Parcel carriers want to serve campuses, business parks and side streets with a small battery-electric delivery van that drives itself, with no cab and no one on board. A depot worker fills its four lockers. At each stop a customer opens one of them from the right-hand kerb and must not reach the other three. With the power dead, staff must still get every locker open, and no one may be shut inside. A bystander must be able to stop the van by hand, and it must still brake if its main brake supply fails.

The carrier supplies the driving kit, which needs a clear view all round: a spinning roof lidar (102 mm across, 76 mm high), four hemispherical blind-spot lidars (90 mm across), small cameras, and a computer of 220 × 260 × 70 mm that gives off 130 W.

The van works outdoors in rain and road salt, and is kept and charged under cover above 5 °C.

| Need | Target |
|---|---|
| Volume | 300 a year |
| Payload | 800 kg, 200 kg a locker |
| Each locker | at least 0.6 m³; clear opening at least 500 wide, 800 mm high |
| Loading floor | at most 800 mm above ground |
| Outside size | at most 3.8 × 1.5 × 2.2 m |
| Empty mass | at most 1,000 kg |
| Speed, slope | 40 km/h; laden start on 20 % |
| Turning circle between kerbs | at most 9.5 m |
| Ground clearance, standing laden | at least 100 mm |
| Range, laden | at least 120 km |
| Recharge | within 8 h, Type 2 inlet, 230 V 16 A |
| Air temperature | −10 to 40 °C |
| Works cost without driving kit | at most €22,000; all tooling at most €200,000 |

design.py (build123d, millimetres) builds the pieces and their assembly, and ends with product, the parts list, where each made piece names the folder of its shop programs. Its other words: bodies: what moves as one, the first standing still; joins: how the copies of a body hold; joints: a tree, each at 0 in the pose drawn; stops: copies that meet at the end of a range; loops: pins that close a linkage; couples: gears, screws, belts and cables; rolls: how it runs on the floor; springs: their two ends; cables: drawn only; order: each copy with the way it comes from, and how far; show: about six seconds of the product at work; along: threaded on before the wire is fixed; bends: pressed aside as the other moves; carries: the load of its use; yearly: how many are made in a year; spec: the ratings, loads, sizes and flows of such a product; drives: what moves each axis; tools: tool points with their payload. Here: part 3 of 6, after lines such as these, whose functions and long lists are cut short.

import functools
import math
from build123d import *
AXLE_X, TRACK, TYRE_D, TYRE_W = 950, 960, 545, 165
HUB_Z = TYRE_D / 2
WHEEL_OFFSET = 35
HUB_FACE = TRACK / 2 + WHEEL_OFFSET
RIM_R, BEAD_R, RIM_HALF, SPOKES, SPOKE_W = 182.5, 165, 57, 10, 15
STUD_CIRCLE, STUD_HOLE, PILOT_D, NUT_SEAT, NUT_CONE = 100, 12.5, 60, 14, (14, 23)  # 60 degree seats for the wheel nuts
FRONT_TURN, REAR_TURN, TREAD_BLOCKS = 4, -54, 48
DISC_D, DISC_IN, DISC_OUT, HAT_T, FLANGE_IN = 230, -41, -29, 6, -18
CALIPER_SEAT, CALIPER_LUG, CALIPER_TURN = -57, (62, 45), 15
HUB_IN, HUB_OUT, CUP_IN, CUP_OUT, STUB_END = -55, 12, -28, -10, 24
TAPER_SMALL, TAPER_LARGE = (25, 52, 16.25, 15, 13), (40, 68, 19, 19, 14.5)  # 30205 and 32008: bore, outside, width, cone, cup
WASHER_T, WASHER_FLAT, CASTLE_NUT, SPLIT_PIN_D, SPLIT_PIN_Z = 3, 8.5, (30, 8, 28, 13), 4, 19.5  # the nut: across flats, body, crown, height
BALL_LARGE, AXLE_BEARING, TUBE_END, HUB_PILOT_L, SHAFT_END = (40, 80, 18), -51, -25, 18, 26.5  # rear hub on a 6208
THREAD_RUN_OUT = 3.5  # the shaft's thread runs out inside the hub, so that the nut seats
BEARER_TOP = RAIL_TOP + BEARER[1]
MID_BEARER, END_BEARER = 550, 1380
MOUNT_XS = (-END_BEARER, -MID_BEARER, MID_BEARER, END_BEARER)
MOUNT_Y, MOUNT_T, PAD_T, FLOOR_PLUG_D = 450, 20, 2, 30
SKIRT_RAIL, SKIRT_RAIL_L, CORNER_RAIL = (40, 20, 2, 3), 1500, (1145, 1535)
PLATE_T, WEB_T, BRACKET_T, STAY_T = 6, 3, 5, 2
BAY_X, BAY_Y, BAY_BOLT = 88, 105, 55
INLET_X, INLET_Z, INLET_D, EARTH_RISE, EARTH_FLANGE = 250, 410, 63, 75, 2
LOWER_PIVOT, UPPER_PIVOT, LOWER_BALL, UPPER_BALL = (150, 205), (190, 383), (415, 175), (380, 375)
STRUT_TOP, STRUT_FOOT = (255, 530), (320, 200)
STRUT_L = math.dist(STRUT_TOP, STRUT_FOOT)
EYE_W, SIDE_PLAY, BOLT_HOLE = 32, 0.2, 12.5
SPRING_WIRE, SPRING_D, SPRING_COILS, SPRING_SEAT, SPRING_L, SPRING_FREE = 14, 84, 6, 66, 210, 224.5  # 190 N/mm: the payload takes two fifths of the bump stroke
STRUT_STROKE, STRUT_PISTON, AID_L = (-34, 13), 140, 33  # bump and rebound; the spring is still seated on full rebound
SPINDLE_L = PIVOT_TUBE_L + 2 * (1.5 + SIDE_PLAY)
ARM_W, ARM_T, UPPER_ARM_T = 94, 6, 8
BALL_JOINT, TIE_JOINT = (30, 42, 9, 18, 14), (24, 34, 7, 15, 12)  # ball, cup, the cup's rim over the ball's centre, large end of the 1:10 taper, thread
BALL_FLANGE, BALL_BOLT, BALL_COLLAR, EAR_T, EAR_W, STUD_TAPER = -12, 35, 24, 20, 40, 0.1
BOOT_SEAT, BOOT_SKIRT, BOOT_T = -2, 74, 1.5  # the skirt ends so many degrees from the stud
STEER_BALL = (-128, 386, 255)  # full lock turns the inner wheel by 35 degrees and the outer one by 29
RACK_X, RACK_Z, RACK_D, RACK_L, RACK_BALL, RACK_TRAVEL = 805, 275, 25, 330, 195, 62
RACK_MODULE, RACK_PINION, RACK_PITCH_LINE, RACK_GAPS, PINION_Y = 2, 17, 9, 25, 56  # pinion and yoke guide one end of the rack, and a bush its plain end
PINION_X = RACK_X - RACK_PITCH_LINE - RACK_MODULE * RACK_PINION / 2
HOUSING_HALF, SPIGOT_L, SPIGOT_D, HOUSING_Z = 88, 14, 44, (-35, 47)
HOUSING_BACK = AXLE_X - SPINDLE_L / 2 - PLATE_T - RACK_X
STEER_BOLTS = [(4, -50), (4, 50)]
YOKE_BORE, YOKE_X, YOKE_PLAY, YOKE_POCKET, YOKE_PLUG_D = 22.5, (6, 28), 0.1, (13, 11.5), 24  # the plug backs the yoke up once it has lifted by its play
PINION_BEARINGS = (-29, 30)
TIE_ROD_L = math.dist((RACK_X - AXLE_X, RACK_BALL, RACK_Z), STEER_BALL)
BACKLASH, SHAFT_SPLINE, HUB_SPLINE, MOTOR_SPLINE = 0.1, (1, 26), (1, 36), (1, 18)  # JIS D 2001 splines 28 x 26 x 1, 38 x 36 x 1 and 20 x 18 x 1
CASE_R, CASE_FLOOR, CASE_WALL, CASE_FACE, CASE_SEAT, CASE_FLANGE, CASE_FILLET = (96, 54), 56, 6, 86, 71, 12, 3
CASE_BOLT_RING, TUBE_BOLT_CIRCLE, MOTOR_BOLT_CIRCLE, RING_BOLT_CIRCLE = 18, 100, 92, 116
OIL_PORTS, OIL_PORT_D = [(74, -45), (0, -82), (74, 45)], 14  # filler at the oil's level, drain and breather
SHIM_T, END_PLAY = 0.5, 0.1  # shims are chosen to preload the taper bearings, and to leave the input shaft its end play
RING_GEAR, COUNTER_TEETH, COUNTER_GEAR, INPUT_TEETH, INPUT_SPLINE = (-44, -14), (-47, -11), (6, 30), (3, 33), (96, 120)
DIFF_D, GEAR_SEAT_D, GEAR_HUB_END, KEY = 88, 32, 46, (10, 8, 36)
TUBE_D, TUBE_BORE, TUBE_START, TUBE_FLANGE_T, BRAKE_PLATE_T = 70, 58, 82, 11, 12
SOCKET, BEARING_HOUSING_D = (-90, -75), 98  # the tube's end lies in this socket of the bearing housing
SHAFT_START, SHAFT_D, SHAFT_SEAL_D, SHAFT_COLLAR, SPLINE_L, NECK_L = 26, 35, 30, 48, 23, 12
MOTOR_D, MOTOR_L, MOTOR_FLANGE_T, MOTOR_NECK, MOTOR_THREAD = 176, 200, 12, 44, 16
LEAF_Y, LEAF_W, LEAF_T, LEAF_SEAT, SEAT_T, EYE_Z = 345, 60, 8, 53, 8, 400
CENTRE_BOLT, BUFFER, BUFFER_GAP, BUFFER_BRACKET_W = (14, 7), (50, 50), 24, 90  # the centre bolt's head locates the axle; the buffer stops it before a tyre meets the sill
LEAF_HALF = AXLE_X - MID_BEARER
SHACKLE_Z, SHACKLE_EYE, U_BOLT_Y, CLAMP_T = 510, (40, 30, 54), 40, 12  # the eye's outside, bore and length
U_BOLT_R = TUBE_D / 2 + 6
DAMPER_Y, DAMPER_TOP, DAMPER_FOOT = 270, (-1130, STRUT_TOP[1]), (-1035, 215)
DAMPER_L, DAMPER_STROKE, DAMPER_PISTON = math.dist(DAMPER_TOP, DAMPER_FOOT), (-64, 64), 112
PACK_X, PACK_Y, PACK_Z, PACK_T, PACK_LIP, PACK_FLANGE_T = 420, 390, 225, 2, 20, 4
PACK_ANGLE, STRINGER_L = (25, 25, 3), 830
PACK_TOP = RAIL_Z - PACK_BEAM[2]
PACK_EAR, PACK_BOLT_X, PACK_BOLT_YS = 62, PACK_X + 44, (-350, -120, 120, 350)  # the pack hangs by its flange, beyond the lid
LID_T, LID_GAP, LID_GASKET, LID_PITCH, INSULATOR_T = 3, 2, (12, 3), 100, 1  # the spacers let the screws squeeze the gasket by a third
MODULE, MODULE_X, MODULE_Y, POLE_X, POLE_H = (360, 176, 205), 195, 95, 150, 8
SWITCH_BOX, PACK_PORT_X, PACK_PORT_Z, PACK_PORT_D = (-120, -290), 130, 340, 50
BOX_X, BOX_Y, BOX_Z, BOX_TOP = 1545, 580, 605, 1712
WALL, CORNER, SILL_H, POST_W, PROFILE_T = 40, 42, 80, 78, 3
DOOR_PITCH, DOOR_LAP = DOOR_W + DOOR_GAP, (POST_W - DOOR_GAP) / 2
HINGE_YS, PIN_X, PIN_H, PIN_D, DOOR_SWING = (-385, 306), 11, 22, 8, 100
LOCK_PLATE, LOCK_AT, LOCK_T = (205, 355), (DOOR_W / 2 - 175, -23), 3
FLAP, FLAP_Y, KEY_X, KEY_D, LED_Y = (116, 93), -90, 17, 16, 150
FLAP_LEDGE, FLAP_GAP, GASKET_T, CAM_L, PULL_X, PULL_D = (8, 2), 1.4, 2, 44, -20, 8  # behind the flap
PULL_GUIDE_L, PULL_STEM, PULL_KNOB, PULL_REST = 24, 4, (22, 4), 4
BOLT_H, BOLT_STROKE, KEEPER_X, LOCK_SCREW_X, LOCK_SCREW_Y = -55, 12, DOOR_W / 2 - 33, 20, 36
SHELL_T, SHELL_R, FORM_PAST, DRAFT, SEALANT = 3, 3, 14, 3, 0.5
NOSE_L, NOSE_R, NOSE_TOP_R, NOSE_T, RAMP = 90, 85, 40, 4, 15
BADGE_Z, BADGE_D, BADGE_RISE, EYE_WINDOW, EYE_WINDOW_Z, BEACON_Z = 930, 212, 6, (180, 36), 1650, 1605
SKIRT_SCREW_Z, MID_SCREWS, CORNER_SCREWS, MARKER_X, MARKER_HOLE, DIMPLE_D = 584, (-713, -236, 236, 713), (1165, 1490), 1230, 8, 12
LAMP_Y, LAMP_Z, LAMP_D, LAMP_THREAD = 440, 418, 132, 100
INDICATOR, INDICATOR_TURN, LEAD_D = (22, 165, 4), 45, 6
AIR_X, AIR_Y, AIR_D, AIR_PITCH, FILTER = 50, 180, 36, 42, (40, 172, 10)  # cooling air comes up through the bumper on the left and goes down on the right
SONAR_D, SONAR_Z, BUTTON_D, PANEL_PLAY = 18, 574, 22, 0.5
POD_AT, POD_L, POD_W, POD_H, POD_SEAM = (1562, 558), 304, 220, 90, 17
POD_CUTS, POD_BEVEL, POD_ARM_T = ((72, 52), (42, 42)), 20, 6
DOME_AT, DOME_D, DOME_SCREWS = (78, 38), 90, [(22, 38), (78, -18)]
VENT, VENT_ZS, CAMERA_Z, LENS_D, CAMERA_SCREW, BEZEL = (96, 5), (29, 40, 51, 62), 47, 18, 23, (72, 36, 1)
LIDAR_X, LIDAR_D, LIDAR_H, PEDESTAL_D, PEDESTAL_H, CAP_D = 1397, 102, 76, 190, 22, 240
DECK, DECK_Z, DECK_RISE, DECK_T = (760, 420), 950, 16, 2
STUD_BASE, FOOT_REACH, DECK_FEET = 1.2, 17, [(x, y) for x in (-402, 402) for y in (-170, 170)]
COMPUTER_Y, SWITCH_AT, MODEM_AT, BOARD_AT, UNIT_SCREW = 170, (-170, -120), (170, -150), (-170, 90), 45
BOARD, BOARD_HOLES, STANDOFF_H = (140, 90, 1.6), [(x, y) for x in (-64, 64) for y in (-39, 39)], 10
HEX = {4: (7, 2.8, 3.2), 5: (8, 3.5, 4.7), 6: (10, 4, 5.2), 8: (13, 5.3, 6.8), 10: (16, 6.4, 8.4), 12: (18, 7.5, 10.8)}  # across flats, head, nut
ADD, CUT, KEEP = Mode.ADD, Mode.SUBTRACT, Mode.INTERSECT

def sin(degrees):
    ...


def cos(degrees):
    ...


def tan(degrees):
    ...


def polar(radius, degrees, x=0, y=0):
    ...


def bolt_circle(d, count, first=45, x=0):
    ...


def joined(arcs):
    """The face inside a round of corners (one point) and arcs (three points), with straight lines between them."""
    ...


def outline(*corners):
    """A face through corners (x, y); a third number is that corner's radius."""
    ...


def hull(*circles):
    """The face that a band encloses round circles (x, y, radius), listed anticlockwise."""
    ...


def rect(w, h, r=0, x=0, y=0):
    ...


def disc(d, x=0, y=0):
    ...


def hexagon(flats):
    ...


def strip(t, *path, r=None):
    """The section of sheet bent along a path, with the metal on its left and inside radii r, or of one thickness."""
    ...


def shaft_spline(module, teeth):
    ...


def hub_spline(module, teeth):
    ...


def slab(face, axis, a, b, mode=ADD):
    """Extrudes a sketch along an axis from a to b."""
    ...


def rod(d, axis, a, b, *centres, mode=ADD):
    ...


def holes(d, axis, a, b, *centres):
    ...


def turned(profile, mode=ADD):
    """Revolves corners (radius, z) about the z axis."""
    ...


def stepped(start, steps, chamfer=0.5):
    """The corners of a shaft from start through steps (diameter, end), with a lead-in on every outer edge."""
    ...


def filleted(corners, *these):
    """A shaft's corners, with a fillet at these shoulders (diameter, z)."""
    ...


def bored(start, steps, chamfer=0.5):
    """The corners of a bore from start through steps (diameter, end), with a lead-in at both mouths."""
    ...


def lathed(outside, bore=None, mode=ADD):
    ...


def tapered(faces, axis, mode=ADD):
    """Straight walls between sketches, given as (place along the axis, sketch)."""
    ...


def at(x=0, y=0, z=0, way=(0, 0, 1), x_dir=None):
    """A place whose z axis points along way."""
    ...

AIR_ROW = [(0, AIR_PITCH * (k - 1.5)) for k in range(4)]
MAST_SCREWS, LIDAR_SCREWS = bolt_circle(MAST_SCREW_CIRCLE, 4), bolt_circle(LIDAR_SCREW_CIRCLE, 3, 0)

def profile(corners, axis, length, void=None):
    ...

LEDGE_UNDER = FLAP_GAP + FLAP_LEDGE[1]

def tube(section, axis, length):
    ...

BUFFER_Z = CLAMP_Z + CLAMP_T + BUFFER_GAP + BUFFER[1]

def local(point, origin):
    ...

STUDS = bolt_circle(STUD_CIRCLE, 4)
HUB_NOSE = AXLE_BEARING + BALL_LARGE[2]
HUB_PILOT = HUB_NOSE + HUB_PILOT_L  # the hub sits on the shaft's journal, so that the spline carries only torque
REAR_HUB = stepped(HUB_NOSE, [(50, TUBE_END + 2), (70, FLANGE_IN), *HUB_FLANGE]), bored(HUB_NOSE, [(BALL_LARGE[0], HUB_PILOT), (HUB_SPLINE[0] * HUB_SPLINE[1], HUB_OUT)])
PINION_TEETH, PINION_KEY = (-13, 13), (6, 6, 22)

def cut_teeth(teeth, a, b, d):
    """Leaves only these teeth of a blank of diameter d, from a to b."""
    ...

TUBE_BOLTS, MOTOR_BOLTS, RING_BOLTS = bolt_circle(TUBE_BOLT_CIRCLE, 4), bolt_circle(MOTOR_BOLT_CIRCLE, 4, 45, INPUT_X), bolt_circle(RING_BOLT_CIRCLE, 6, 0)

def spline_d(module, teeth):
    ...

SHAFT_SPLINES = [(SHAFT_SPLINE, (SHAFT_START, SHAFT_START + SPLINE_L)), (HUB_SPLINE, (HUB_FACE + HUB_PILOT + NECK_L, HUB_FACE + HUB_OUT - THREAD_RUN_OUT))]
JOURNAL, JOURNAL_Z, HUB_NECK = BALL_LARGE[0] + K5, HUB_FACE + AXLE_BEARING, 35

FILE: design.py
HALF_SHAFT = filleted([*stepped(SHAFT_START, [(spline_d(*SHAFT_SPLINE), SHAFT_START + SPLINE_L), (25, SHAFT_START + SPLINE_L + NECK_L), (SHAFT_SEAL_D, 100), (SHAFT_D, JOURNAL_Z - 90)], 0.4)[:-1],
                       *stepped(JOURNAL_Z - 12, [(SHAFT_COLLAR, JOURNAL_Z), (JOURNAL, HUB_FACE + HUB_NOSE), (BALL_LARGE[0] - 0.03, HUB_FACE + HUB_PILOT - 0.5), (HUB_NECK, HUB_FACE + HUB_PILOT + NECK_L),
                                                 (spline_d(*HUB_SPLINE), HUB_FACE + HUB_OUT - THREAD_RUN_OUT), (24, HUB_FACE + SHAFT_END)], 0.4)[1:]], (JOURNAL, JOURNAL_Z))


def make_half_shaft():
    with BuildPart() as shaft:
        lathed(HALF_SHAFT)
        for spline, span in SHAFT_SPLINES:
            cut_teeth(shaft_spline(*spline), *span, spline_d(*spline))
    return shaft.part


def make_rear_hub():
    with BuildPart() as hub:
        lathed(*REAR_HUB)
        slab(hub_spline(*HUB_SPLINE), "z", HUB_NOSE, HUB_OUT, CUT)
        holes(STUD_HOLE, "z", FLANGE_IN, 0, *STUDS)
    return hub.part


AXLE_TUBE = stepped(TUBE_START, [(TUBE_D - 0.05, CASE_FACE + TUBE_FLANGE_T + 4), (TUBE_D, HUB_FACE + SOCKET[1])]), bored(TUBE_START, [(TUBE_BORE, HUB_FACE + SOCKET[1])])
CIRCLIP_T, CIRCLIP_GROOVE = 2.5, (83.5, 2.65)
BEARING_HOUSING = stepped(SOCKET[0], [(82, SOCKET[1] + 3), (BEARING_HOUSING_D, TUBE_END)]), bored(SOCKET[0], [(TUBE_D + 0.2, SOCKET[1]), (64, AXLE_BEARING), (BALL_LARGE[1], TUBE_END)])


def make_axle_tube():
    with BuildPart() as piece:
        lathed(*AXLE_TUBE)
    return piece.part


def make_bearing_housing():
    """Its seat is bored, and the tube's flange is faced, once the axle tube is welded up."""
    with BuildPart() as housing:
        lathed(*BEARING_HOUSING)
        holes(CIRCLIP_GROOVE[0], "z", HUB_NOSE, HUB_NOSE + CIRCLIP_GROOVE[1])
    return housing.part


def on_tube(shape, t, d, *centres, tube=TUBE_D):
    """A plate that is threaded on the axle tube, with bolt holes."""
    with BuildPart() as plate:
        slab(shape, "z", -t / 2, t / 2)
        holes(tube + 0.3, "z", -t, t)
        if centres:
            holes(d, "z", -t, t, *centres)
    return plate.part


def make_tube_flange(t=TUBE_FLANGE_T):
    return on_tube(rect(102, 102, 16), t, 13, *TUBE_BOLTS)


def make_brake_plate():
    x, y = CALIPER_LUG
    return on_tube(hull((0, 0, 62), (x, -y, 13), (x, y, 13)), BRAKE_PLATE_T, 10.5, (x, -y), (x, y), tube=BEARING_HOUSING_D)


def make_spring_saddle():
    top = LEAF_SEAT - SEAT_T
    return on_tube(outline((-34, -top, 26), (34, -top, 26), (50, 0, 40), (50, top), (-50, top), (-50, 0, 40)), 8, 0)


def make_spring_seat():
    with BuildPart() as seat:
        slab(rect(110, LEAF_W + 4, 6), "z", -SEAT_T, 0)
        holes(CENTRE_BOLT[0] + 0.3, "z", -SEAT_T, 0)
    return seat.part


AXLE_EYE = (DAMPER_FOOT[0] + AXLE_X, DAMPER_FOOT[1] - HUB_Z)


def make_axle_ear():
    return on_tube(hull((0, 0, 46), (*AXLE_EYE, 20)), PLATE_T, BOLT_HOLE, AXLE_EYE)


U_BOLT_HOLES = [(sx * U_BOLT_R, sy * U_BOLT_Y) for sx in (-1, 1) for sy in (-1, 1)]


def make_spring_clamp():
    with BuildPart() as clamp:
        slab(rect(2 * U_BOLT_R + 36, 2 * U_BOLT_Y + 34, 16), "z", 0, CLAMP_T)
        holes(13, "z", 0, CLAMP_T, *U_BOLT_HOLES)
        holes(18, "z", 0, CLAMP_T)  # for the nut of the spring's centre bolt
    return clamp.part


# ======== Traction battery and electronics deck ========

PACK_BOLTS = [(s * PACK_BOLT_X, y) for s in (-1, 1) for y in PACK_BOLT_YS]
PACK_DEPTH = PACK_TOP - PACK_FLANGE_T - PACK_Z
LID_SCREWS = [(LID_PITCH * k, s * (PACK_Y + 11)) for s in (-1, 1) for k in range(-4, 5)] + [(s * (PACK_X + 11), LID_PITCH * (k + 0.5)) for s in (-1, 1) for k in range(-4, 4)]
PACK_MOUTH = (2 * (PACK_X - 8), 2 * (PACK_Y - 8))


def make_battery_tray():
    def walls(half):
        return strip(PACK_T, (-half, PACK_DEPTH), (-half, 0), (half, 0), (half, PACK_DEPTH))

    with BuildPart() as tray:
        slab(walls(PACK_X), "y", 6 - PACK_Y, PACK_Y - 6)
        slab(walls(PACK_Y), "x", 6 - PACK_X, PACK_X - 6)
        holes(PACK_PORT_D + PANEL_PLAY, "x", -PACK_X, PACK_T - PACK_X, (SWITCH_BOX[1], PACK_PORT_Z - PACK_Z))
        holes(PACK_PORT_D + PANEL_PLAY, "y", -PACK_Y, PACK_Y, (PACK_PORT_X, PACK_PORT_Z - PACK_Z))
    return tray.part


def make_battery_corner():
    w, h, wall = PACK_ANGLE
    with BuildPart() as corner:  # closes the slit between two walls; its seams are welded tight
        profile([(0, 0), (w, 0), (w, wall), (wall, wall), (wall, h), (0, h)], "z", PACK_DEPTH)
    return corner.part


def make_battery_corner_cap():
    with BuildPart() as cap:  # welded under a corner, where it closes the floor
        slab(rect(*PACK_ANGLE[:2], 1, PACK_ANGLE[0] / 2, PACK_ANGLE[1] / 2), "z", -PACK_T, 0)
    return cap.part


def make_battery_stringer():
    return tube(SKIRT_RAIL, "x", STRINGER_L)


def make_battery_flange():
    with BuildPart() as flange:
        slab(rect(2 * (PACK_X + PACK_EAR), 2 * (PACK_Y + PACK_LIP), 20) - rect(*PACK_MOUTH, 6), "z", 0, PACK_FLANGE_T)
        holes(11, "z", 0, PACK_FLANGE_T, *PACK_BOLTS)
        holes(5, "z", 0, PACK_FLANGE_T, *LID_SCREWS)
    return flange.part


def make_battery_lid():
    with BuildPart() as lid:
        slab(rect(2 * (PACK_X + PACK_LIP), 2 * (PACK_Y + PACK_LIP), 12), "z", 0, LID_T)
        holes(5.5, "z", 0, LID_T, *LID_SCREWS)
    return lid.part


def make_lid_gasket():
    width, t = LID_GASKET
    with BuildPart() as gasket:
        slab(rect(*[side + 2 + 2 * width for side in PACK_MOUTH], 7 + width) - rect(*[side + 2 for side in PACK_MOUTH], 7), "z", 0, t)
    return gasket.part


def make_lid_insulator():
    with BuildPart() as sheet:  # between the lid and the poles
        slab(rect(*[side - 6 for side in PACK_MOUTH], 6), "z", -INSULATOR_T, 0)
    return sheet.part


def make_short_busbar():
    half = MODULE_X - POLE_X
    with BuildPart() as bar:
        slab(rect(2 * half + 30, 30, 6), "z", 0, 3)
        holes(9, "z", 0, 3, (-half, 0), (half, 0))
    return bar.part


DECK_UNITS = [(COMPUTER_Y, 55), SWITCH_AT, MODEM_AT]
DECK_SCREWS = [(x + s * UNIT_SCREW, y) for x, y in DECK_UNITS for s in (-1, 1)]
DECK_STANDOFFS = [(BOARD_AT[0] + x, BOARD_AT[1] + y) for x, y in BOARD_HOLES]


def make_electronics_deck():
    half, top = DECK[0] / 2, DECK_RISE - DECK_T
    with BuildPart() as deck:
        slab(strip(DECK_T, (-half - 40, STUD_BASE), (-half, STUD_BASE), (-half, top), (half, top), (half, STUD_BASE), (half + 40, STUD_BASE)), "y", -DECK[1] / 2, DECK[1] / 2)
        holes(5.5, "z", 0, DECK_RISE, *DECK_SCREWS, *DECK_FEET)
        holes(4.2, "z", top, DECK_RISE, *DECK_STANDOFFS)
    return deck.part


def make_lock_and_lamp_board():
    with BuildPart() as board:
        slab(rect(*BOARD[:2]), "z", 0, BOARD[2])
        holes(3.2, "z", 0, BOARD[2], *BOARD_HOLES)
    return board.part


# ======== Bought: fasteners, bushes and bearings ========

def shank(d, length):
    turned([(0, -length), (d / 2 - 0.6, -length), (d / 2, 0.6 - length), (d / 2, 0), (0, 0)])


def hex_body(flats, height):
    bevel = min(0.08 * flats, height / 4)
    slab(hexagon(flats), "z", 0, height)
    turned([(0, 0), (flats / 2, 0), (0.6 * flats, bevel), (0.6 * flats, height - bevel), (flats / 2, height), (0, height)], KEEP)


@functools.cache
def make_hex_bolt(d, length):
    with BuildPart() as bolt:
        hex_body(*HEX[d][:2])
        shank(d, length)
    return bolt.part


@functools.cache
def make_nut(d, flats=None, height=None, collar=0.0):
    flats, height = flats or HEX[d][0], height or HEX[d][2]
    with BuildPart() as nut:
        hex_body(flats, height)
        if collar:
            turned([(0, height), (0.47 * flats, height), (0.4 * flats, height + collar), (0, height + collar)])
        holes(d, "z", 0, height + collar)
    return nut.part


def make_castle_nut():
    flats, body, crown, height = CASTLE_NUT
    with BuildPart() as nut:
        hex_body(flats, body)
        rod(crown, "z", body, height)
        with Locations((0, 0, (body + height) / 2)), PolarLocations(0, 3):
            Box(4.5, flats, height - body, mode=CUT)
        holes(20, "z", 0, height)
    return nut.part


def make_split_pin():
    """Along y through the nut's crown, with its legs bent apart."""
    wire, half = SPLIT_PIN_D - 0.3, CASTLE_NUT[2] / 2 + 0.2
    with BuildPart() as pin:
        rod(wire, "y", -half - 1, half + 1.5)
        slab(hull((-6, -half - 1, 0.9), (6, -half - 1, 0.9)), "z", -2, 2)
        slab(disc(2 * wire, 0, half + wire) - disc(wire - 1, 0, half + wire), "z", -2, 2)
    return pin.part


def make_hub_washer():
    with BuildPart() as washer:
        rod(37, "z", 0, WASHER_T)
        slab(disc(20.3) - rect(10, 30, 0, WASHER_FLAT + 5.2), "z", 0, WASHER_T, CUT)
    return washer.part


def make_grease_cap():
    r, top = TAPER_SMALL[1] / 2, STUB_END + 1.5
    with BuildPart() as cap:
        turned([(r - 1, HUB_OUT - 5), (r + 0.02, HUB_OUT - 5), (r + 0.02, HUB_OUT), (r + 1.5, HUB_OUT), (r + 1.5, HUB_OUT + 2, 0.8), (r, HUB_OUT + 2), (r - 0.5, top + 1, 5), (0, top + 1), (0, top), (r - 1.5, top, 4), (r - 1, HUB_OUT + 2)])
    return cap.part


def make_stake_nut():
    with BuildPart() as nut:
        hex_body(32, 10)
        turned([(0, 0), (24, 0), (24, 2), (16, 4.5), (13, 4.5), (13, 13), (0, 13)])
        holes(24, "z", 0, 13)
    return nut.part


def make_yoke_plug():
    length = HOUSING_BACK - YOKE_X[1] - 0.3
    with BuildPart() as plug:
        lathed(stepped(0, [(YOKE_PLUG_D, length)], 0.8))
        slab(hexagon(12), "z", length - 6, length, CUT)
    return plug.part


def make_flange_bolt():
    with BuildPart() as bolt:
        slab(hexagon(16), "z", 0, 11.5)
        turned([(0, 0), (13.3, 0), (13.3, 1.8), (8, 4), (0, 4)])
        shank(12, 25)
    return bolt.part


def make_bonded_stud():
    with BuildPart() as stud:
        lathed(stepped(0, [(28, STUD_BASE), (5, STUD_BASE + 10)], 0.4))
    return stud.part


def make_earth_stud():
    with BuildPart() as stud:
        lathed(stepped(0, [(13, EARTH_FLANGE), (6, EARTH_FLANGE + 12)], 0.4))
    return stud.part


def make_hinge_pin():
    with BuildPart() as pin:  # the grooved end stands proud, and grips in the foot's upper lug
        lathed(stepped(0, [(PIN_D, 58), (PIN_D + 0.06, 70)], 0.4))
    return pin.part


def make_oil_plug(breather):
    with BuildPart() as plug:
        shank(OIL_PORT_D, 12)
        rod(19, "z", 0, 3)
        slab(hexagon(13), "z", 3, 9)
        if breather:
            lathed(stepped(9, [(8, 14), (16, 24)], 1))
            holes(3, "z", -12, 12)
            holes(3, "x", -5, 5, (0, 11.5))
    return plug.part


def make_shackle_bush():
    _, bore, length = SHACKLE_EYE
    half = LEAF_W / 2 + SIDE_PLAY
    with BuildPart() as bush:  # the shackles clamp its inner sleeve, and swing in its rubber
        lathed(stepped(-half, [(20, -length / 2), (bore + 0.06, length / 2), (20, half)]), bored(-half, [(12.1, half)]))
    return bush.part


@functools.cache
def make_cap_screw(d, length):
    head = {3: 5.5, 5: 8.5, 6: 10, 8: 13, 10: 16}[d]
    with BuildPart() as screw:
        lathed(stepped(0, [(head, d)], 0.08 * d))
        slab(hexagon({3: 2.5, 5: 4, 6: 5, 8: 6, 10: 8}[d]), "z", 0.45 * d, d, CUT)
        shank(d, length)
    return screw.part


@functools.cache
def make_button_screw(d, length):
    head, high = {4: 7.6, 5: 9.5, 6: 10.5}[d] / 2, 0.55 * d
    with BuildPart() as screw:
        revolve(Plane.XZ * joined([[(0, 0)], [(head, 0)], [(head, 0.1 * d), (0.75 * head, 0.7 * high), (0.42 * head, high)], [(0, high)]]), Axis.Z)
        slab(hexagon({4: 2.5, 5: 3, 6: 4}[d]), "z", 0.4 * high, d, CUT)
        shank(d, length)
    return screw.part


@functools.cache
def make_tapping_screw(length):
    with BuildPart() as screw:
        turned([(0, -length), (0.5, -length), (2.4, 3.8 - length), (2.4, 0), (4.55, 0), (4.55, 4, 2), (0, 4)])
        for w, h in ((4.6, 1), (1, 4.6)):
            slab(rect(w, h), "z", 2, 4, CUT)
    return screw.part


@functools.cache
def make_ring(outside, bore, width):
    """Washers, seals, circlips, standoffs and dowels: a plain ring standing on z = 0."""
    chamfer = min(0.3, width / 8)
    with BuildPart() as ring:
        lathed(stepped(0, [(outside, width)], chamfer), bore and bored(0, [(bore, width)], min(chamfer, (outside - bore) / 8)))
    return ring.part


@functools.cache
def make_flanged_bush(bore, outside, length, flange, t):
    with BuildPart() as bush:
        lathed(stepped(t - length, [(outside, 0), (flange, t)], 0.3), [(bore / 2 + 0.03, t - length), (bore / 2 + 0.03, t)])
    return bush.part


def make_grommet(hole, length):
    """It is 2% larger than its hole."""
    with BuildPart() as grommet:
        lathed(stepped(-length, [(1.02 * hole, 0), (hole + 6, 2)], 0.4), bored(-length, [(hole - 3.5, 2)], 0.4))
    return grommet.part


@functools.cache
def make_ball_ring(bore, outside, width, inner):
    """The outer ring carries the row of balls, which runs in the inner ring's groove."""
    def race(gap, play):
        land = (bore + 0.32 * (outside - bore)) / 2
        return [(land + gap, 0), (land + gap, 0.35 * width + play), (land - 0.7 + play, 0.35 * width + play), (land - 0.7 + play, 0.65 * width - play), (land + gap, 0.65 * width - play), (land + gap, width)]

    with BuildPart() as ring:
        lathed(race(0, 0), bored(0, [(bore, width)], 0.3)) if inner else lathed(stepped(0, [(outside, width)], 0.3), race(0.25, 0.03))
    return ring.part


@functools.cache
def make_taper_ring(size, cone):
    """The cup's back lies on z = 0, the cone's back on the bearing's width."""
    bore, outside, width, cone_w, cup_w = size
    race = [(outside / 2 - 5.5 + z * tan(14), z) for z in (0, cup_w)]
    with BuildPart() as ring:
        if cone:
            turned([(bore / 2, width - cone_w), (bore / 2 + 3.5, width - cone_w), (bore / 2 + 3.5, 2), (race[0][0] + 2 * tan(14) - 0.05, 2), (race[1][0] - 0.05, cup_w), (bore / 2 + 5.5, cup_w), (bore / 2 + 5.5, width), (bore / 2, width, 1)])
        else:
            turned([race[0], (outside / 2, 0, 1), (outside / 2, cup_w), race[1]])
    return ring.part


def make_circlip():
    with BuildPart() as clip:
        rod(CIRCLIP_GROOVE[0], "z", 0, CIRCLIP_T)
        holes(72, "z", 0, CIRCLIP_T, (1.4, 0))
        slab(outline((0, 0), polar(60, -18), polar(60, 18)), "z", 0, CIRCLIP_T, CUT)
        eyes = [polar(36.5, s * 24) for s in (-1, 1)]
        rod(8.5, "z", 0, CIRCLIP_T, *eyes)
        holes(3, "z", 0, CIRCLIP_T, *eyes)
    return clip.part


def make_key(key):
    with BuildPart() as piece:
        slab(hull((0, (key[0] - key[2]) / 2, key[0] / 2), (0, (key[2] - key[0]) / 2, key[0] / 2)), "x", -0.6 * key[1], 0.4 * key[1])
    return piece.part


U_BOLT_TOP = LEAF_SEAT + 3 * LEAF_T + CLAMP_T + 20


def make_u_bolt():
    with BuildPart() as bolt:
        revolve(disc(12, U_BOLT_R), Axis.Y, 180)
        rod(12, "z", 0, U_BOLT_TOP, (-U_BOLT_R, 0), (U_BOLT_R, 0))
    return bolt.part


STUD_END, CONE_DEEP = NUT_SEAT + 10, (NUT_CONE[1] - NUT_CONE[0]) / 2 / tan(30)


def make_wheel_stud():
    with BuildPart() as stud:
        lathed(stepped(FLANGE_IN - 4, [(18, FLANGE_IN), (STUD_HOLE + 0.04, -HAT_T), (12, STUD_END)]))
    return stud.part


def make_wheel_nut():
    with BuildPart() as nut:
        hex_body(19, 13)
        turned([(0, -CONE_DEEP), (NUT_CONE[0] / 2, -CONE_DEEP), (NUT_CONE[1] / 2, 0), (NUT_CONE[1] / 2, 1.5), (8.5, 1.5), (8.5, 17, 4), (0, 17)])
        holes(12, "z", -CONE_DEEP, 13)
    return nut.part

# ======== Bought: wheels, brakes, joints, springs and dampers ========

def make_wheel():
    """z points outward from the mounting face."""
    out, back = RIM_HALF - WHEEL_OFFSET, -RIM_HALF - WHEEL_OFFSET
    barrel = [(RIM_R, out + 12, 3), (RIM_R - 10, out + 12, 2), (BEAD_R - 3, out + 4), (BEAD_R - 6, out - 16), (143, out - 26, 6), (143, out - 62, 8), (BEAD_R - 7, out - 80, 8), (BEAD_R - 5, back - 8, 5),
              (RIM_R, back - 10, 3), (RIM_R, back, 3), (BEAD_R, back), (BEAD_R, back + 22), (148, out - 60, 8), (148, out - 30, 4), (BEAD_R, out - 19), (BEAD_R, out), (RIM_R, out, 3)]
    half = 180 / SPOKES
    window = outline((SPOKE_W / 2 / sin(half) + 12, 0, 14), *[polar(260, s * half, SPOKE_W / 2 / sin(half)) for s in (-1, 1)])
    with BuildPart() as wheel:
        turned([(PILOT_D / 2, 0), (72, 0), (88, 10), (150, out - 14), (BEAD_R - 3, out - 14), (BEAD_R - 3, out + 2), (RIM_R - 9, out + 6), (RIM_R - 9, out + 11.5), (105, out + 13, 200), (64, out + 4, 20), (PILOT_D / 2, out + 2)])
        for k in range(SPOKES):
            slab(Rot(0, 0, 90 + half + 2 * half * k) * window, "z", -5, 50, CUT)
        turned(barrel)
        holes(NUT_CONE[0], "z", 0, 40, *STUDS)
        holes(29, "z", NUT_SEAT, 40, *STUDS)
        with Locations(*[(x, y, NUT_SEAT - CONE_DEEP / 2) for x, y in STUDS]):
            Cone(NUT_CONE[0] / 2, NUT_CONE[1] / 2, CONE_DEEP, mode=CUT)
        holes(6, "z", out - 2, 40, *bolt_circle(STUD_CIRCLE - 8, 4, 0))
    return wheel.part


def make_tyre():
    """z = 0 is its middle plane."""
    r, w = TYRE_D / 2, TYRE_W / 2
    outer = [(BEAD_R, RIM_HALF - 12), (BEAD_R, RIM_HALF), (RIM_R + 1, RIM_HALF), (RIM_R + 5, RIM_HALF + 14, 6), (222, w + 2, 70), (r, w - 9, 20)]
    grooves = [p for z in (38, 0) for p in ((r, z + 4), (r - 6, z + 3), (r - 6, z - 3), (r, z - 4))][:6]
    inner = [(r - 13, w - 18, 16), (222, w - 7, 60), (RIM_R + 6, RIM_HALF - 8, 10)]
    flip = lambda corners: [(x, -z, *rest) for x, z, *rest in corners[::-1]]
    with BuildPart() as tyre:
        turned(outer + grooves + flip(grooves) + flip(outer) + flip(inner) + inner)
        with PolarLocations(r, TREAD_BLOCKS), Locations((0, 0, -w + 10), (0, 0, w - 10)):
            Box(22, 5, 36, mode=CUT)
    return tyre.part


def make_hub_cap():
    with BuildPart() as cap:
        turned([(PILOT_D / 2 - 2, HUB_OUT + 2), (PILOT_D / 2, HUB_OUT + 2), (PILOT_D / 2, 29, 3), (0, 30), (0, 28), (PILOT_D / 2 - 2, 27)])
    return cap.part


def make_brake_disc():
    with BuildPart() as piece:
        turned([(PILOT_D / 2 + 0.05, -HAT_T), (66, -HAT_T), (66, DISC_IN), (DISC_D / 2, DISC_IN), (DISC_D / 2, DISC_OUT), (72, DISC_OUT, 2), (72, 0, 2), (PILOT_D / 2 + 0.05, 0)])
        holes(13, "z", -HAT_T, 0, *STUDS)
    return piece.part


def make_caliper(parking):
    x, y = CALIPER_LUG
    with BuildPart() as caliper:
        slab(joined([[polar(80, -34), (80, 0), polar(80, 34)], [polar(134, 26), (134, 0), polar(134, -26)]]), "z", CALIPER_SEAT, -11)
        for s in (-1, 1):
            slab(hull((x, s * y, 11), (98, s * 36, 14)), "z", CALIPER_SEAT, DISC_IN - 1)
        rod(44, "z", CALIPER_SEAT - 26, CALIPER_SEAT, (102, 0))
        if parking:
            slab(hull((102, 0, 22), (110, 0, 21)), "z", CALIPER_SEAT - 70, CALIPER_SEAT - 26)
        holes(DISC_D + 6, "z", DISC_IN - 0.3, DISC_OUT + 0.3)
        slab(hull((60, 0, 17), (98, 0, 17)), "z", DISC_OUT + 9, 0, CUT)
        holes(10, "z", CALIPER_SEAT, DISC_IN - 1, (x, -y), (x, y))
    return caliper.part


def ball_seat(ball, cup, rim):
    """The cup's top is a sphere about the ball, for the boot to lie on."""
    holes(cup + 6, "z", BOOT_SEAT, 30)
    Sphere(cup / 2)
    holes(cup + 6, "z", rim, 30)
    Sphere(ball / 2 + 0.05, mode=CUT)


def make_ball_joint_housing():
    ball, cup, rim = BALL_JOINT[:3]
    with BuildPart() as housing:
        rod(cup, "z", BALL_FLANGE - 12, rim)
        slab(hull((-BALL_BOLT, 0, 12), (0, -1, cup / 2 + 2), (BALL_BOLT, 0, 12), (0, 1, cup / 2 + 2)), "z", BALL_FLANGE - 12, BALL_FLANGE)
        holes(10, "z", -30, 0, (-BALL_BOLT, 0), (BALL_BOLT, 0))
        ball_seat(ball, cup, rim)
    return housing.part


STUD_TOP, STUD_THREAD = BALL_COLLAR + EAR_T + 19, BALL_COLLAR + EAR_T - 1.5


def make_ball_stud(size):
    """Its taper ends inside the ear, so that the nut draws it tight."""
    ball, _, _, large, thread = size

    def taper(z):
        return (large - STUD_TAPER * (z - BALL_COLLAR)) / 2, z

    with BuildPart() as stud:
        Sphere(ball / 2)
        lathed([(large / 2 - 0.6, 0), (large / 2 - 0.6, ball / 2), taper(BALL_COLLAR - 3), taper(STUD_THREAD), *stepped(STUD_THREAD, [(thread, STUD_TOP)])[1:]])
    return stud.part


def make_ball_boot(size):
    """Its collar grips the stud."""
    _, cup, _, large, _ = size
    r = cup / 2 + 0.05
    with BuildPart() as boot:
        Sphere(r + BOOT_T)
        rod(large + 5, "z", 0, BALL_COLLAR - 0.3)
        Sphere(r, mode=CUT)
        holes(cup + 6, "z", -30, r * cos(BOOT_SKIRT))
        holes(large + 0.2, "z", 0, BALL_COLLAR)
    return boot.part


def make_tie_rod_end():
    """The rod screws in along x."""
    ball, cup, rim = TIE_JOINT[:3]
    with BuildPart() as end:
        rod(cup, "z", -18, rim)
        rod(22, "x", 10, 66)
        holes(14, "x", 26, 66)
        ball_seat(ball, cup, rim)
    return end.part


def make_tie_rod():
    with BuildPart() as tie:
        Sphere(TIE_JOINT[0] / 2)
        lathed(stepped(0, [(12, 24), (14, TIE_ROD_L - 34)]))
    return tie.part


def make_rack_end():
    back = RACK_L / 2 - RACK_BALL
    with BuildPart() as end:
        lathed(stepped(back - 16, [(12, back), (TIE_JOINT[1], 5)]))
        ball_seat(*TIE_JOINT[:2], 5)
    return end.part


BELLOWS_L, BELLOWS_FOLDS, BELLOWS_R = RACK_BALL - HOUSING_HALF, 8, (19, 31)  # its wall is 200 long, for a span of 145 at full lock


def make_rack_bellows():
    """Along z, from the housing's spigot to the rack end's cup; both collars are 3% under size."""
    step = (BELLOWS_L - 10 - SPIGOT_L) / (2 * BELLOWS_FOLDS)
    folds = [(BELLOWS_R[k % 2], SPIGOT_L + step * k) for k in range(1, 2 * BELLOWS_FOLDS)]
    inside = [(SPIGOT_D / 2 - 0.6, 0), (SPIGOT_D / 2 - 0.6, SPIGOT_L), *folds, (16.5, BELLOWS_L - 10), (16.5, BELLOWS_L)]
    with BuildPart() as bellows:
        lathed([(r + 2, z) for r, z in inside], inside)
    return bellows.part


def eye(width, z=0):
    rod(34, "x", -EYE_W / 2, EYE_W / 2, (0, z))
    if width > EYE_W:
        rod(20, "x", -width / 2, width / 2, (0, z))
    holes(12.1, "x", -60, 60, (0, z))


DAMPER_TUBE_L, STRUT_TUBE_L = 215, 223  # the strut's tube squeezes the spring aid solid before the piston bottoms


def make_damper_tube(coil):
    """From the lower eye along z. The piston's travel sets bump and rebound."""
    piston, (bump, rebound), top = (STRUT_PISTON, STRUT_STROKE, STRUT_TUBE_L) if coil else (DAMPER_PISTON, DAMPER_STROKE, DAMPER_TUBE_L)
    with BuildPart() as damper:
        lathed(stepped(14, [(24, 44), (44, top)], 3))
        if coil:
            rod(SPRING_D + 2, "z", SPRING_SEAT - 6, SPRING_SEAT)
            rod(SPRING_D - 2 * SPRING_WIRE - 2, "z", SPRING_SEAT, SPRING_SEAT + 10)
        eye(ARM_W - 2 * (ARM_T + SIDE_PLAY) if coil else EYE_W)
        holes(36.1, "z", piston + bump, piston + 14 + rebound)
        holes(16.1, "z", piston, top)
    return damper.part


MOUNT_THREAD = SPRING_SEAT + SPRING_L - 10, SPRING_SEAT + SPRING_L + 14


def make_damper_rod(coil):
    with BuildPart() as damper:
        if coil:
            lathed(stepped(STRUT_PISTON, [(36, STRUT_PISTON + 14), (16, MOUNT_THREAD[0]), (14, MOUNT_THREAD[1] - 3)]))
        else:
            lathed(stepped(DAMPER_PISTON, [(36, DAMPER_PISTON + 14), (16, DAMPER_L - 14)]))
            eye(EYE_W, DAMPER_L)
    return damper.part


def make_spring_aid():
    """It hangs from z = 0; the laden van sits lightly on it, and it ends the bump stroke."""
    with BuildPart() as aid:
        lathed(stepped(-AID_L, [(36, -24), (30, -21), (40, -13), (34, -10), (42, 0)], 1.5), bored(-AID_L, [(17, -10), (15.6, 0)]))
    return aid.part


def make_strut_top_mount():
    seat = SPRING_SEAT + SPRING_L
    with BuildPart() as mount:
        lathed(stepped(MOUNT_THREAD[0], [(SPRING_D - 2 * SPRING_WIRE - 2, seat), (SPRING_D + 2, seat + 6), (24, STRUT_L - 11)]))
        eye(EYE_W, STRUT_L)
        holes(14, "z", *MOUNT_THREAD)
    return mount.part


def make_leaf_spring():
    """Three leaves on z = 0, with a bushed eye at each end."""
    eye_z = EYE_Z - HUB_Z - LEAF_SEAT
    rise = lambda x: (eye_z - 12 - 3 * LEAF_T) * ((x - 65) / (LEAF_HALF - 65)) ** 2
    with BuildPart() as spring:
        for k, half in enumerate((190, 300, LEAF_HALF)):
            faces = [[(x, rise(x) + z) for x in (65, (65 + half) / 2, half)] for z in (k * LEAF_T - 1 * bool(k), (k + 1) * LEAF_T)]
            right = [faces[0], faces[1][::-1]]
            slab(joined(right + [[(-x, z) for x, z in arc[::-1]] for arc in right[::-1]]), "y", -LEAF_W / 2, LEAF_W / 2)
        rod(40, "y", -LEAF_W / 2, LEAF_W / 2, (-LEAF_HALF, eye_z), (LEAF_HALF, eye_z))
        holes(12.1, "y", -LEAF_W, LEAF_W, (-LEAF_HALF, eye_z), (LEAF_HALF, eye_z))
        rod(CENTRE_BOLT[0], "z", -CENTRE_BOLT[1], 0)
        slab(hexagon(13), "z", 3 * LEAF_T, 3 * LEAF_T + 7)
        rod(8, "z", 3 * LEAF_T, 3 * LEAF_T + 9)
    return spring.part


BUFFER_STUD = 28


def make_axle_buffer():
    """It hangs from z = 0, under its steel plate."""
    with BuildPart() as buffer:
        turned([(0, -BUFFER[1]), (BUFFER[0] / 2 - 2, -BUFFER[1], 6), (BUFFER[0] / 2, -2.5), (0, -2.5)])
    return buffer.part


def make_buffer_plate():
    with BuildPart() as plate:
        lathed(stepped(-2.5, [(BUFFER[0], 0), (10, BUFFER_STUD)]))
    return plate.part


# ======== Bought: motors and differential ========

def make_motor_stator():
    """From its flange along z."""
    with BuildPart() as motor:
        lathed(stepped(-4, [(59.95, 0), (116, MOTOR_FLANGE_T), (68, MOTOR_NECK), (MOTOR_D - 16, MOTOR_L - 14), (90, MOTOR_L)], 1.5))
        with Locations((0, 0, (MOTOR_L + MOTOR_NECK - 14) / 2)), PolarLocations(MOTOR_D / 2 - 6, 24):
            Box(12, 4, MOTOR_L - MOTOR_NECK - 26)
        slab(rect(80, 40, 6, 0, -MOTOR_D / 2 - 8), "z", MOTOR_NECK + 6, MOTOR_NECK + 90)  # terminal box
        holes(35.1, "z", -4, MOTOR_L - 8)
        holes(98, "z", MOTOR_NECK + 18, MOTOR_L - 33)
        holes(9, "z", 0, MOTOR_FLANGE_T, *bolt_circle(MOTOR_BOLT_CIRCLE, 4))
    return motor.part


def make_motor_rotor():
    with BuildPart() as rotor:
        lathed(stepped(2, [(35, MOTOR_NECK + 18.2), (97, MOTOR_L - 33.2), (35, MOTOR_L - 9)]))
        slab(hub_spline(*MOTOR_SPLINE), "z", 0, INPUT_SPLINE[1] - CASE_FACE + 3, CUT)
    return rotor.part


DIFF_SHOULDER = CASE_SEAT - TAPER_LARGE[2] - SHIM_T


def make_differential_case():
    with BuildPart() as case:
        lathed(stepped(-CASE_SEAT, [(40, -DIFF_SHOULDER), (52, RING_GEAR[0] - 4), (DIFF_D - 0.02, RING_GEAR[1]), (136, RING_GEAR[1] + 14), (DIFF_D, 4 - RING_GEAR[0]), (52, DIFF_SHOULDER), (40, CASE_SEAT)]))
        holes(31, "z", -CASE_SEAT, CASE_SEAT)
        holes(38.1, "z", -DIFF_SHOULDER + 2, DIFF_SHOULDER - 2)
        holes(72, "z", -38, 38)
        slab(rect(40, 30, 12, 0, 20), "x", -50, 50, CUT)
        rod(14, "y", -40, 40)  # cross pin with its thrust block and two bevel pinions
        rod(26, "z", -12.9, 12.9)
        for s in (-1, 1):
            tapered([(s * y, disc(d)) for y, d in ((19, 22), (30, 35))], "y")
        holes(10, "z", RING_GEAR[1], 0, *RING_BOLTS)
    return case.part


def make_side_gear():
    with BuildPart() as side:
        turned([(0, 13), (20, 13), (33, 21), (33, 37.8), (19, 37.8), (19, DIFF_SHOULDER - 2.5), (0, DIFF_SHOULDER - 2.5)])
        slab(hub_spline(*SHAFT_SPLINE), "z", SHAFT_START - 2, DIFF_SHOULDER, CUT)
    return side.part


def make_steering_motor():
    """Worm case on z = 0, with the motor lying along y."""
    with BuildPart() as motor:
        slab(hull((*STEER_BOLTS[0], 12), (0, 0, 38), (*STEER_BOLTS[1], 12), (0, 0, 38)), "z", 0, 10)
        rod(76, "z", 10, 70)
        rod(41.9, "z", PINION_BEARINGS[1] + 12 - HOUSING_Z[1], 0)
        rod(34, "y", -35, 30, (-44, 40))
        rod(72, "y", 30, 165, (-48, 40))
        holes(34, "z", -10, 2)
        holes(32.1, "z", 0, 56)
        holes(62, "z", 28, 48)
        holes(11, "z", 0, 10, *STEER_BOLTS)
    return motor.part


def make_steering_motor_output():
    with BuildPart() as output:
        lathed(stepped(3, [(32, 28.2), (61, 47.8), (32, 55)]))
        holes(18, "z", 0, 40)
        slab(rect(11.6, PINION_KEY[0], 0, 5.8), "z", 0, 40, CUT)
    return output.part


# ======== Bought: electrics, sensors, lamps and locks ========

def make_unit(size, bolt, d, fins=0):
    """A sealed case on z = 0 with two tapped holes on y, and cooling fins on its lid."""
    length, width, height = size
    with BuildPart() as unit:
        slab(rect(length, width, 8), "z", 0, height - 10 * bool(fins))
        if fins:
            with Locations((0, 0, height - 6)), GridLocations((length - 24) / (fins - 1), 0, fins, 1):
                Box(3, width - 24, 12)
        if bolt:
            holes(d, "z", 0, 14, (0, -bolt), (0, bolt))
    return unit.part


def feet(size):
    return [(s * (size[0] / 2 + FOOT_REACH), 0) for s in (-1, 1)]


def make_footed_unit(size):
    """A sealed case on z = 0, with a foot at each end for a bonded stud."""
    with BuildPart() as unit:
        add(make_unit(size, 0, 0))
        slab(hull(*[(*foot, 10) for foot in feet(size)]), "z", STUD_BASE, STUD_BASE + DECK_T)
        holes(5.5, "z", 0, 5, *feet(size))
    return unit.part


def make_brake_actuator():
    with BuildPart() as unit:
        add(make_unit((110, 150, 80), BAY_BOLT, 6))
        rod(70, "y", -85, 30, (0, 110))
        rod(36, "x", -75, -50, (0, 45))  # tandem master cylinder
        slab(rect(80, 45, 10, 0, 55), "z", 80, 150)  # reservoir
    return unit.part


def make_battery_module():
    length, width, height = MODULE
    with BuildPart() as module:
        slab(rect(length, width, 4), "z", 0, height)
        for k in range(1, 6):  # six cells
            slab(rect(2, width, 0, length * (k / 6 - 0.5)), "z", height - 3, height, CUT)
        rod(26, "z", height, height + POLE_H, (-POLE_X, 0), (POLE_X, 0))
        holes(8, "z", height - 8, height + POLE_H, (-POLE_X, 0), (POLE_X, 0))
    return module.part


def make_cable_lug():
    with BuildPart() as piece:
        slab(hull((0, 0, 11), (0, -22, 6)), "z", 0, 3)
        rod(14, "y", -45, -20, (0, 6))
        holes(8.4, "z", 0, 3)
    return piece.part


def make_earth_lug():
    with BuildPart() as piece:
        slab(hull((0, 0, 6), (14, 0, 3)), "z", 0, 1)
        rod(5.5, "x", 12, 22, (0, 2.75))
        holes(6.4, "z", 0, 1)
    return piece.part


def make_plug_in(d, body, face, proud, r=2):
    """A round fitting with a collar, for a hole in a panel: lamps, sensors and sockets."""
    with BuildPart() as fitting:
        turned([(0, -body), (d / 2, -body), (d / 2, 0), (face / 2, 0), (face / 2, proud, r), (0, proud)])
    return fitting.part


def make_road_lamp():
    r = LAMP_D / 2
    with BuildPart() as lamp:
        revolve(Plane.XZ * joined([[(0, -45)], [(LAMP_THREAD / 2, -45)], [(LAMP_THREAD / 2, 0)], [(r, 0)], [(r, 9)], [(r - 3, 12)], [(r - 10, 12)], [(r - 11, 9), (r / 2, 16), (0, 18)]]), Axis.Z)
    return lamp.part


def make_side_marker():
    with BuildPart() as marker:
        tapered([(z, hull((-15, 0, r), (15, 0, r))) for z, r in ((0, 13), (4, 13), (8, 9))], "z")
        rod(MARKER_HOLE - 0.2, "z", 0.5 - SHELL_T, 0)  # its lead leaves by a stem that locates it in the skirt
    return marker.part


def make_indicator():
    """Its back lies on the band's round corner."""
    w, h, proud = INDICATOR
    with BuildPart() as lamp:
        tapered([(z, hull((0, (w - h) / 2, r), (0, (h - w) / 2, r))) for z, r in ((-1, w / 2), (proud / 2, w / 2), (proud, w / 2 - 3))], "z")
        holes(2 * NOSE_R, "y", -h, h, (0, -NOSE_R))
    return lamp.part


def make_air_filter(fans):
    """A louvred filter over a row of holes; a tray of four fans stands on the one that takes air in."""
    length, width, height = FILTER
    top = height + 28 * fans
    with BuildPart() as unit:
        slab(rect(length, width, 3), "z", 0, top)
        holes(AIR_D, "z", 0, top, *AIR_ROW)
        with Locations((0, 0, top - 1)), GridLocations(8, 0, 4, 1):
            Box(1.2, width - 2, 2)
        if fans:
            rod(16, "z", height + 2, top, *AIR_ROW)
    return unit.part


def make_camera():
    """The lens looks along z through a wall of SHELL_T."""
    with BuildPart() as camera:
        slab(rect(28, 28, 3), "z", -SHELL_T - 28, -SHELL_T)
        slab(hull((-CAMERA_SCREW, 0, 5), (CAMERA_SCREW, 0, 5)), "z", -SHELL_T - 7, -SHELL_T)
        lathed(stepped(-SHELL_T, [(LENS_D - 0.6, 2)], 1))
        holes(4, "z", -20, 0, (-CAMERA_SCREW, 0), (CAMERA_SCREW, 0))
    return camera.part


def make_stereo_camera():
    with BuildPart() as camera:
        slab(rect(EYE_WINDOW[0] - 0.6, EYE_WINDOW[1] - 0.6, 8), "z", -35, 0)
        slab(rect(EYE_WINDOW[0] + 6, EYE_WINDOW[1] + 6, 11), "z", 0, 2)
        holes(18, "z", 1, 2, (-60, 0), (60, 0))
    return camera.part


def make_dome_lidar():
    """It hangs from z = 0, the top of the pod's arm."""
    r, base = DOME_D / 2, -POD_ARM_T - SHELL_T
    with BuildPart() as lidar:
        revolve(Plane.XZ * joined([[(0, base - r + 3), polar(r, -45, 0, base + 3), (r, base + 3)], [(r, 56)], [(0, 56)]]), Axis.Z)
        for x, y in DOME_LUGS:
            slab(hull((0, 0, 20), (x, y, 7)), "z", 0, DOME_LUG_T)
        holes(5.5, "z", 0, DOME_LUG_T, *DOME_LUGS)
    return lidar.part


DOME_LUGS, DOME_LUG_T = [local(p, DOME_AT) for p in DOME_SCREWS], 5
PILLAR_H = POD_H - 2 * SHELL_T - POD_ARM_T


def make_pod_pillar():
    with BuildPart() as pillar:
        slab(hexagon(8), "z", 0, PILLAR_H)
        shank(5, POD_ARM_T - 0.5)
        holes(5, "z", PILLAR_H - 12, PILLAR_H)
    return pillar.part


def make_roof_lidar():
    with BuildPart() as lidar:
        lathed(stepped(0, [(LIDAR_D, 14), (LIDAR_D - 3, LIDAR_H - 20), (LIDAR_D, LIDAR_H)], 1))
        holes(5, "z", 0, 12, *LIDAR_SCREWS)
        holes(5, "z", LIDAR_H - 12, LIDAR_H, *LIDAR_SCREWS)
    return lidar.part


def make_antenna():
    with BuildPart() as antenna:
        revolve(Plane.XZ * joined([[(0, 0)], [(45, 0)], [(45, 14)], [(75, 24)], [(75, 36), (42, 56), (0, 63)]]), Axis.Z)
    return antenna.part


def make_front_antenna():
    with BuildPart() as antenna:
        turned([(0, 0), (50, 0), (50, 16, 4), (28, 24, 30), (0, 24)])
    return antenna.part


def make_stop_button():
    with BuildPart() as button:
        turned([(0, -47), (BUTTON_D / 2, -47), (BUTTON_D / 2, 0), (14.75, 0), (14.75, 11), (9, 11), (9, 20), (20, 20), (20, 39, 9), (0, 39)])
    return button.part


CAM_SEAT, CAM_GRIP = -14, LOCK_T + LEDGE_UNDER + 0.1


def make_cam_lock():
    with BuildPart() as barrel:
        add(make_plug_in(KEY_D, 12, 24, 4))
        lathed(stepped(-13, [(11.1, -7.1), (13.1, -3.9), (11.1, 5)], 0), mode=CUT)
    return barrel.part


def make_cam_lock_plug():
    with BuildPart() as plug:
        lathed(stepped(CAM_SEAT, [(11, -7), (13, -4), (11, 4)], 0.3))
        slab(rect(6, 6), "z", CAM_SEAT - 1.8, CAM_SEAT)
        slab(rect(2, 7), "z", 1, 4, CUT)
        holes(4, "z", CAM_SEAT - 2, CAM_SEAT + 6)
    return plug.part


def make_lock_cam():
    with BuildPart() as cam:
        slab(strip(2, (-9, CAM_SEAT - 2), (14, CAM_SEAT - 2), (26, -CAM_GRIP - 2), (CAM_L, -CAM_GRIP - 2)), "y", -7, 7)
        slab(rect(6.05, 6.05), "z", CAM_SEAT - 3, CAM_SEAT + 1, CUT)
        for s in (-1, 1):  # ramps that draw the flap onto its gasket
            slab(outline((s * 2, -CAM_GRIP), (s * 7, -CAM_GRIP), (s * 7, -CAM_GRIP - 1.3)), "x", 28, CAM_L, CUT)
    return cam.part


FLAP_PIN_H = 2.5


def make_flap_hinge(way):
    """The fixed leaf (way -1) with the pin, or the flap's leaf (way 1); the pin lies along y."""
    with BuildPart() as leaf:
        slab(rect(12, 26, 2, 9 * way), "z", 0, 1.5)
        rod(5, "z", 1.5, FLAP_PIN_H, (10 * way, -7), (10 * way, 7))
        for a, b in [(-5.9, 5.9)] if way > 0 else [(-11, -6), (6, 11)]:
            rod(2 * FLAP_PIN_H, "y", a, b, (0, FLAP_PIN_H))
            slab(rect(4, b - a, 0, 2 * way, (a + b) / 2), "z", 0, 1.5)
        rod(2.5 + 0.1 * (way > 0), "y", -11, 11, (0, FLAP_PIN_H), mode=CUT if way > 0 else ADD)
    return leaf.part


def make_status_led():
    with BuildPart() as led:
        turned([(0, -1), (2.9, -1), (2.9, 0), (2.45, 0), (2.45, 7.6, 2.4), (0, 7.6)])
    return led.part


PULL_STOP = (4 - PULL_GUIDE_L, 9 - PULL_GUIDE_L)


def make_release_guide():
    with BuildPart() as guide:  # the nipple runs in its chamber by the bolt's stroke
        lathed(stepped(-PULL_GUIDE_L, [(PULL_D, 0), (14, 2)], 0.3))
        lathed(stepped(PULL_STOP[0], [(PULL_STEM + 1.6, PULL_STOP[1] + BOLT_STROKE), (PULL_STEM + 0.1, 3)], 0), mode=CUT)
    return guide.part


def make_release_pull():
    with BuildPart() as pull:
        lathed(stepped(PULL_STOP[0], [(PULL_STEM + 1.5, PULL_STOP[1]), (PULL_STEM, PULL_REST), (PULL_KNOB[0], PULL_REST + PULL_KNOB[1])], 0.3))
    return pull.part


LOCK_BOLT_Z, BOLT_TIP = -BOLT_H - WALL, DOOR_PITCH / 2 - KEEPER_X + 8


def make_bolt_lock():
    """On the post's inner face, z = 0; x runs from the post's middle toward the door."""
    with BuildPart() as lock:
        slab(rect(34, 2 * LOCK_SCREW_Y + 18, 4, LOCK_SCREW_X), "z", 0, 3)
        slab(rect(34, 50, 3, LOCK_SCREW_X), "z", 3, 2 * LOCK_BOLT_Z)
        holes(5.5, "z", 0, 3, (LOCK_SCREW_X, -LOCK_SCREW_Y), (LOCK_SCREW_X, LOCK_SCREW_Y))
        holes(10.2, "x", 20, 40, (0, LOCK_BOLT_Z))
        slab(rect(16.2, 16.2, 0, 0, LOCK_BOLT_Z), "x", 16 - BOLT_STROKE, 26, CUT)
        slab(hull((21 - BOLT_STROKE, 0, 3.2), (21, 0, 3.2)), "z", LOCK_BOLT_Z, 2 * LOCK_BOLT_Z, CUT)
    return lock.part


def make_lock_bolt():
    with BuildPart() as bolt:
        slab(rect(16, 16, 0, 0, LOCK_BOLT_Z), "x", 16, 26)
        rod(10, "x", 26, BOLT_TIP, (0, LOCK_BOLT_Z))
        slab(outline((BOLT_TIP - 10, LOCK_BOLT_Z - 6), (BOLT_TIP + 1, LOCK_BOLT_Z - 6), (BOLT_TIP + 1, LOCK_BOLT_Z + 5)), "y", -6, 6, CUT)  # the shutting door pushes it back
        rod(6, "z", LOCK_BOLT_Z, 2 * LOCK_BOLT_Z + 1, (21, 0))
        rod(12, "z", 2 * LOCK_BOLT_Z + 1, 2 * LOCK_BOLT_Z + 12, (21, 0))  # frees anyone who is shut in
    return bolt.part


# ======== Where the copies stand. Right side before left, front before rear, doors from the rear ========

SIDES, ENDS, QUADRANTS = (-1, 1), (1, -1), ((-1, -1), (1, -1), (1, 1), (-1, 1))
X, Y, Z = Vector(1, 0, 0), Vector(0, 1, 0), Vector(0, 0, 1)
OVER = Rot(180, 0, 0)


def facing(way):
    """Turns a piece end for end where way is -1."""
    return Rot(0, 0, 0 if way > 0 else 180)


def on(frames, *points, z=0, turn=Rot()):
    return [frame * Pos(p[0], p[1], z) * turn for frame in frames for p in points or [(0, 0)]]


def beside(x, y, z):
    """An upright flat piece in the van's length."""
    return at(x, y, z, -Y)


END = [facing(e) * Pos(BOX_X, 0, 0) for e in ENDS]
FLANK = [facing(s) * Pos(0, BOX_Y, 0) for s in SIDES]
FRONT = [Pos(AXLE_X, 0, 0) * facing(s) for s in SIDES]
AXLE = [at(-AXLE_X, 0, HUB_Z, s * Y) for s in SIDES]
GEARS = AXLE[1]
HUBS = [at(e * AXLE_X, s * HUB_FACE, HUB_Z, s * Y) for e in ENDS for s in SIDES]
WHEELS = [hub * Rot(0, 0, turn) for hub, turn in zip(HUBS, (FRONT_TURN, FRONT_TURN, REAR_TURN, REAR_TURN))]
HALF_SHAFTS = [axle * Rot(0, 0, REAR_TURN) for axle in AXLE]
CALIPERS = [hub * Rot(0, 0, back - s * CALIPER_TURN) for hub, (back, s) in zip(HUBS, [(b, s) for b in (0, 180) for s in SIDES])]
PIVOTS = [corner * at(0, *pivot, X) for corner in FRONT for pivot in (LOWER_PIVOT, UPPER_PIVOT)]
BALLS = [corner * Pos(0, *ball) * turn for corner in FRONT for ball, turn in ((LOWER_BALL, Rot(0, 0, 90)), (UPPER_BALL, OVER))]
STRUTS = [corner * at(0, *STRUT_FOOT, (0, *local(STRUT_TOP, STRUT_FOOT))) for corner in FRONT]
DAMPERS = [at(DAMPER_FOOT[0], s * DAMPER_Y, DAMPER_FOOT[1], (DAMPER_TOP[0] - DAMPER_FOOT[0], 0, DAMPER_TOP[1] - DAMPER_FOOT[1]), Y) for s in SIDES]
INNER_BALLS = [Vector(RACK_X, s * RACK_BALL, RACK_Z) for s in SIDES]
OUTER_BALLS = [Vector(AXLE_X + STEER_BALL[0], s * STEER_BALL[1], STEER_BALL[2]) for s in SIDES]
TIES = [(b - a).normalized() for a, b in zip(INNER_BALLS, OUTER_BALLS)]
TIE_ENDS = [at(*ball, Z - tie * tie.Z, -tie) for ball, tie in zip(OUTER_BALLS, TIES)]
RACK_AT, PINION_AT, YOKE_AT = Pos(RACK_X, 0, RACK_Z), Pos(PINION_X, PINION_Y, RACK_Z), at(RACK_X, PINION_Y, RACK_Z, X, Z)
EAR_OFF, LEAF_OFF = EYE_W / 2 + SIDE_PLAY + PLATE_T / 2, LEAF_W / 2 + SIDE_PLAY + PLATE_T / 2
EAR_OUT, LEAF_OUT, BULKHEAD_OUT = EAR_OFF + PLATE_T / 2, LEAF_OFF + PLATE_T / 2, SPINDLE_L / 2 + PLATE_T
SHACKLE_X = -AXLE_X - LEAF_HALF
LEAF_PINS = [(-MID_BEARER, EYE_Z), (SHACKLE_X, EYE_Z), (-END_BEARER, SHACKLE_Z)]
BUFFERS = [Pos(-AXLE_X, s * LEAF_Y, BUFFER_Z) * facing(s) for s in SIDES]
MOUNTS = [(x, s * MOUNT_Y) for x in MOUNT_XS for s in SIDES]
JOIST_Z = BEARER_TOP + MOUNT_T + PAD_T
